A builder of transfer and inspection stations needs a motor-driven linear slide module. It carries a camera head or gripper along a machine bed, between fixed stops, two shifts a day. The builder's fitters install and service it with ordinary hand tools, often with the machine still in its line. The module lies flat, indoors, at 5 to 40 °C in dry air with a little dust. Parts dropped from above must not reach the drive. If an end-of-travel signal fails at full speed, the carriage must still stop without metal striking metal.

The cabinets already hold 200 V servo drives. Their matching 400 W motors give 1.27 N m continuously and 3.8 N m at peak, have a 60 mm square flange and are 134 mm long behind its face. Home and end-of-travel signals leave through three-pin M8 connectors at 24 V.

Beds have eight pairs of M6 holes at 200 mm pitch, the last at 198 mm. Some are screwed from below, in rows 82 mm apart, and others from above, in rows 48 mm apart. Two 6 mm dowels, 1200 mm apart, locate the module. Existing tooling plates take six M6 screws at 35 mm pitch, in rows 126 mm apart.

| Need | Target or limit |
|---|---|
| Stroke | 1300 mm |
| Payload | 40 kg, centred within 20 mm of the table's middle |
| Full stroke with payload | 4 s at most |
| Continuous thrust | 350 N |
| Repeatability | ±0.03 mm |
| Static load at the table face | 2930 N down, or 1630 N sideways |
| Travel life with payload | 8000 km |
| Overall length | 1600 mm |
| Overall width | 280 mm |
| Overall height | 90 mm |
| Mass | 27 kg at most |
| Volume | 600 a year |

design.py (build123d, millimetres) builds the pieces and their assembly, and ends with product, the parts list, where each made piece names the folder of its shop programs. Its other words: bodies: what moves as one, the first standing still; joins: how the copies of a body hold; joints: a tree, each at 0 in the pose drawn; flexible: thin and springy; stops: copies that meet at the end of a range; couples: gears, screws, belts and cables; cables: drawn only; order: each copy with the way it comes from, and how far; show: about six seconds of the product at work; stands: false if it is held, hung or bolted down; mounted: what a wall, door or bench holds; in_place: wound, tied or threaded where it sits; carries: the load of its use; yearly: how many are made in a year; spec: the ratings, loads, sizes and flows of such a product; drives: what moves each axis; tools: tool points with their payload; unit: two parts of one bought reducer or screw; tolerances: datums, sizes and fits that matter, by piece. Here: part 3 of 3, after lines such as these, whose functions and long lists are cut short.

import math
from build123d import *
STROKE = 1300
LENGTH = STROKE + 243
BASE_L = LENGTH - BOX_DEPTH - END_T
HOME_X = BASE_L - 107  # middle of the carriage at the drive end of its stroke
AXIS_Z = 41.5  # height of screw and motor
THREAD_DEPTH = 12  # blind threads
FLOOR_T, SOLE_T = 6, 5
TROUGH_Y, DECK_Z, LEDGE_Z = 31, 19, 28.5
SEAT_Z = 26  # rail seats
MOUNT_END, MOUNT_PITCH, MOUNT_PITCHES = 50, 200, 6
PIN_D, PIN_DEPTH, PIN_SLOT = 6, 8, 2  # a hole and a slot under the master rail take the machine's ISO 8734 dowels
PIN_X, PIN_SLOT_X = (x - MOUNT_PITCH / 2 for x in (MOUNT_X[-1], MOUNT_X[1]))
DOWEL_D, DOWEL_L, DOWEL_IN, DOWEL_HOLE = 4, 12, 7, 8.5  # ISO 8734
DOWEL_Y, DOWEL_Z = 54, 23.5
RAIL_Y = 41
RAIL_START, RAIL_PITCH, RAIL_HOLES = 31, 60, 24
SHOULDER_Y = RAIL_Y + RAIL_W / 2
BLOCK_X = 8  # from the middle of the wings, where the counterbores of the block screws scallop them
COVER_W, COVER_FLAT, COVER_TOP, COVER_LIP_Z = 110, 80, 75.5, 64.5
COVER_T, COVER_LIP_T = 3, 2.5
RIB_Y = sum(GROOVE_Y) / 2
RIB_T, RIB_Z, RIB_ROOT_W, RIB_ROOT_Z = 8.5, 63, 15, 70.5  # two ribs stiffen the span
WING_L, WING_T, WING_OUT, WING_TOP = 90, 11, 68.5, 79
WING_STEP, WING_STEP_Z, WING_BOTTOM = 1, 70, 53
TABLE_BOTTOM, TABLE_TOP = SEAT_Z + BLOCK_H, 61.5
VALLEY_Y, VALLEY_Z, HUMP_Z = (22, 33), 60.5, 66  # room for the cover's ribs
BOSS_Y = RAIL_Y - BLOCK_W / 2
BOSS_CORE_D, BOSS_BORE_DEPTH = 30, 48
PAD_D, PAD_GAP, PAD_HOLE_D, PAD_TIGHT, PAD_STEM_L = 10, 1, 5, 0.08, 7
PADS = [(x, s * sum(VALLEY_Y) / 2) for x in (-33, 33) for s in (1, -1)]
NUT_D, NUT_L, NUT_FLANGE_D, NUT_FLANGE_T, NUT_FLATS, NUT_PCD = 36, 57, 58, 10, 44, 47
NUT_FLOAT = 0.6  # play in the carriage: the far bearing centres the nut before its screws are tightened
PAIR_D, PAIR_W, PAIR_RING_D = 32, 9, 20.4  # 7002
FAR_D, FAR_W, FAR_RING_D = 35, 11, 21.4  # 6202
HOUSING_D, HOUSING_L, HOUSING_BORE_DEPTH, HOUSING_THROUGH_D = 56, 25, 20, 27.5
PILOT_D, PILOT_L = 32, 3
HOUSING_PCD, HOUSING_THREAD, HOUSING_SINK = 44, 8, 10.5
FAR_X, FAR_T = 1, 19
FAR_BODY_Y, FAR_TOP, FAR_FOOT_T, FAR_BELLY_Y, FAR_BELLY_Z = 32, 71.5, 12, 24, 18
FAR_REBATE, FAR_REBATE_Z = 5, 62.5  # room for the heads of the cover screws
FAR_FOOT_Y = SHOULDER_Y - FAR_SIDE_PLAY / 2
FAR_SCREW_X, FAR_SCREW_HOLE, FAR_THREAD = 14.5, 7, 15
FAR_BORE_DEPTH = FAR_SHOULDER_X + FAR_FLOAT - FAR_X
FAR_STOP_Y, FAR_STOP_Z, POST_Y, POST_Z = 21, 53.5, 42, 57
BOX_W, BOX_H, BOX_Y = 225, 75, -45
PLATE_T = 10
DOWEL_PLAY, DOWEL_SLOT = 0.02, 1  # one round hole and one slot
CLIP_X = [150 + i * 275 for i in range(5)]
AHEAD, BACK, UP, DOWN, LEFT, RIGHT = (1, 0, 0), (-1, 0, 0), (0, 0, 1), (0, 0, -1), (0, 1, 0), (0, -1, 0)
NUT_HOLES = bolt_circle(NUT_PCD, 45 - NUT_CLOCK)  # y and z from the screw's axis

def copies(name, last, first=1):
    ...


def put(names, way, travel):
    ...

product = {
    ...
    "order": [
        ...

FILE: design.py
        {"group": "sockets", "steps": [
            {"put": ["Socket bracket-1"]},
            *[put([f"Sensor socket{part}-{i}" for part in ("", " insert", " contacts")], DOWN, 40) for i in (1, 2, 3)],
            put(copies("Sensor socket nut", 3), UP, 15),
            put(copies("Socket boot", 3), DOWN, 20)]},  # shrunk on after the leads are soldered
        put("@sockets", LEFT, 25),
        put(copies("Socket bracket screw", 2), LEFT, 30),
        put(copies("Cable clip", len(CLIP_X)), LEFT, 15),
        put(copies("Clip washer", len(CLIP_X)), LEFT, 15),
        put(copies("Clip screw", len(CLIP_X)), LEFT, 15),
        put("Earth washer-1", LEFT, 15),
        put("Earth screw-1", LEFT, 15),
        put("Top cover-1", UP, 40),
        put(copies("Cover screw", 2), AHEAD, 50),
        put(copies("Far cover screw", 2), BACK, 45),
        put(copies("Cover plug", 2), UP, 15),  # once the far housing is tight
        put("End plate-1", BACK, 15),
        put(copies("End plate screw", 4), BACK, 20),
        put("Belt cover-1", AHEAD, 60),
        put(copies("Belt cover screw", 2), UP, 15),
        put("Belt cover screw-3", LEFT, 15),
        put("Belt cover screw-4", RIGHT, 15),
    ],
    "show": [{"move": {"stroke": to}, "seconds": 3.2, "steady": True} for to in (-STROKE, 0)],
    "tolerances": {
        # The rail seats follow the faced sole within 0.1 over the whole length. One cutter finishes both at one height, so at any place
        # along the base they differ by 0.02 at most; that is checked with a bridge and indicator across them before the base is unclamped.
        "Base": {"general": "ISO 2768-mK",
                 "datums": [[PIN_X + MOUNT_END, RAIL_Y, 0], [RAIL_START, SHOULDER_Y, (SEAT_Z + LEDGE_Z) / 2], [BASE_L, 0, FLOOR_T / 2]],
                 "features": [*[{"at": [RAIL_START, s * RAIL_Y, SEAT_Z], "place": 0.1} for s in (1, -1)],
                              {"at": [FAR_SCREW_X, -SHOULDER_Y, (SEAT_Z + LEDGE_Z) / 2], "place": 0.02},
                              {"at": [PIN_X, RAIL_Y, PIN_DEPTH / 2], "d": PIN_D, "size": "H7", "position": 0.05},
                              {"at": [PIN_SLOT_X + (PIN_SLOT + PIN_D) / 2, RAIL_Y, PIN_DEPTH / 2], "size": "H9", "position": 0.1},
                              *[{"at": [FAR_SCREW_X, s * RAIL_Y, SEAT_Z - FAR_THREAD / 2], "d": 6, "position": 0.3} for s in (1, -1)]]},
        "Top cover": {"general": "ISO 2768-mK",
                      "datums": [[BASE_L, 0, COVER_TOP - COVER_T / 2]],
                      "features": [{"at": [FAR_X + FAR_T, RIB_Y, RIB_ROOT_Z], "place": 0.15}]},
        "Carriage": {"general": "ISO 2768-mK",
                     "datums": [[BLOCK_X, RAIL_Y, TABLE_BOTTOM], [BLOCK_X, BOSS_Y, AXIS_Z], [WING_L / 2, RAIL_Y, POST_Z]],
                     "features": [{"at": [BLOCK_X, -RAIL_Y, TABLE_BOTTOM], "place": 0.02},
                                  *[{"at": [BLOCK_X, s * (WING_OUT - WING_T / 2), WING_TOP], "place": 0.03} for s in (1, -1)],
                                  *[{"at": [BLOCK_X, s * WING_OUT, (WING_STEP_Z + WING_TOP) / 2], "place": 0.03} for s in (1, -1)],
                                  {"at": [WING_L / 2 - BOSS_BORE_DEPTH / 2, 0, AXIS_Z], "d": NUT_D + NUT_FLOAT, "size": "H10", "position": 0.1},
                                  *[{"at": [WING_L / 2 - THREAD_DEPTH / 2, y, AXIS_Z + z], "d": 6, "position": 0.1} for y, z in NUT_HOLES],
                                  *[{"at": [x, y, VALLEY_Z - PAD_STEM_L / 2], "d": PAD_HOLE_D, "size": "H7"} for x, y in PADS]]},
        "Drive plate": {"general": "ISO 2768-mK",
                        "datums": [[0, BOX_Y, AXIS_Z], [PLATE_T / 2, DOWEL_Y, DOWEL_Z], [PLATE_T / 2, -DOWEL_Y, DOWEL_Z + (DOWEL_D + DOWEL_PLAY) / 2]]},
        "Fixed bearing housing": {"general": "ISO 2768-fH",
                                  "datums": [[0, (PILOT_D + PILOT_L) / 2, HOUSING_L], [0, HOUSING_D / 2, HOUSING_L - HOUSING_THREAD]],
                                  "features": [{"at": [0, 0, HOUSING_BORE_DEPTH / 2], "d": PAIR_D, "size": "H7", "position": 0.03, "ra": 0.8},
                                               {"at": [0, (PAIR_D + HOUSING_THROUGH_D) / 4, HOUSING_BORE_DEPTH], "place": 0.02}]},
        "Far bearing housing": {"general": "ISO 2768-mK",
                                "datums": [[FAR_T / 4, RAIL_Y, SEAT_Z], [FAR_T / 2, FAR_FOOT_Y, SEAT_Z + FAR_FOOT_T / 2], [FAR_T, 0, FAR_REBATE_Z]],
                                "features": [{"at": [FAR_BORE_DEPTH / 2, 0, AXIS_Z], "d": FAR_D, "size": "H7", "position": 0.05, "ra": 0.8},
                                             {"at": [FAR_T / 2, -FAR_FOOT_Y, SEAT_Z + FAR_FOOT_T / 2], "place": 0.02}]},
    },
    "stands": False,
    "mounted": ["Base-1"],
    "spec": {"grams": 23600, "size": [LENGTH, None, None], "volts": 200, "watts": 400,
             "work": [{"drive": "rotor", "by": "motor", "out": "stroke", "travel": STROKE, "newtons": 350, "rated": 1270}],
             "loads": [{"on": "Carriage-1", "newtons": 2930, "way": [0, 0, -1], "at": [HOME_X, 0, WING_TOP]},
                       {"on": "Carriage-1", "newtons": 1630, "way": [0, -1, 0], "at": [HOME_X, 0, WING_TOP]}]},
}
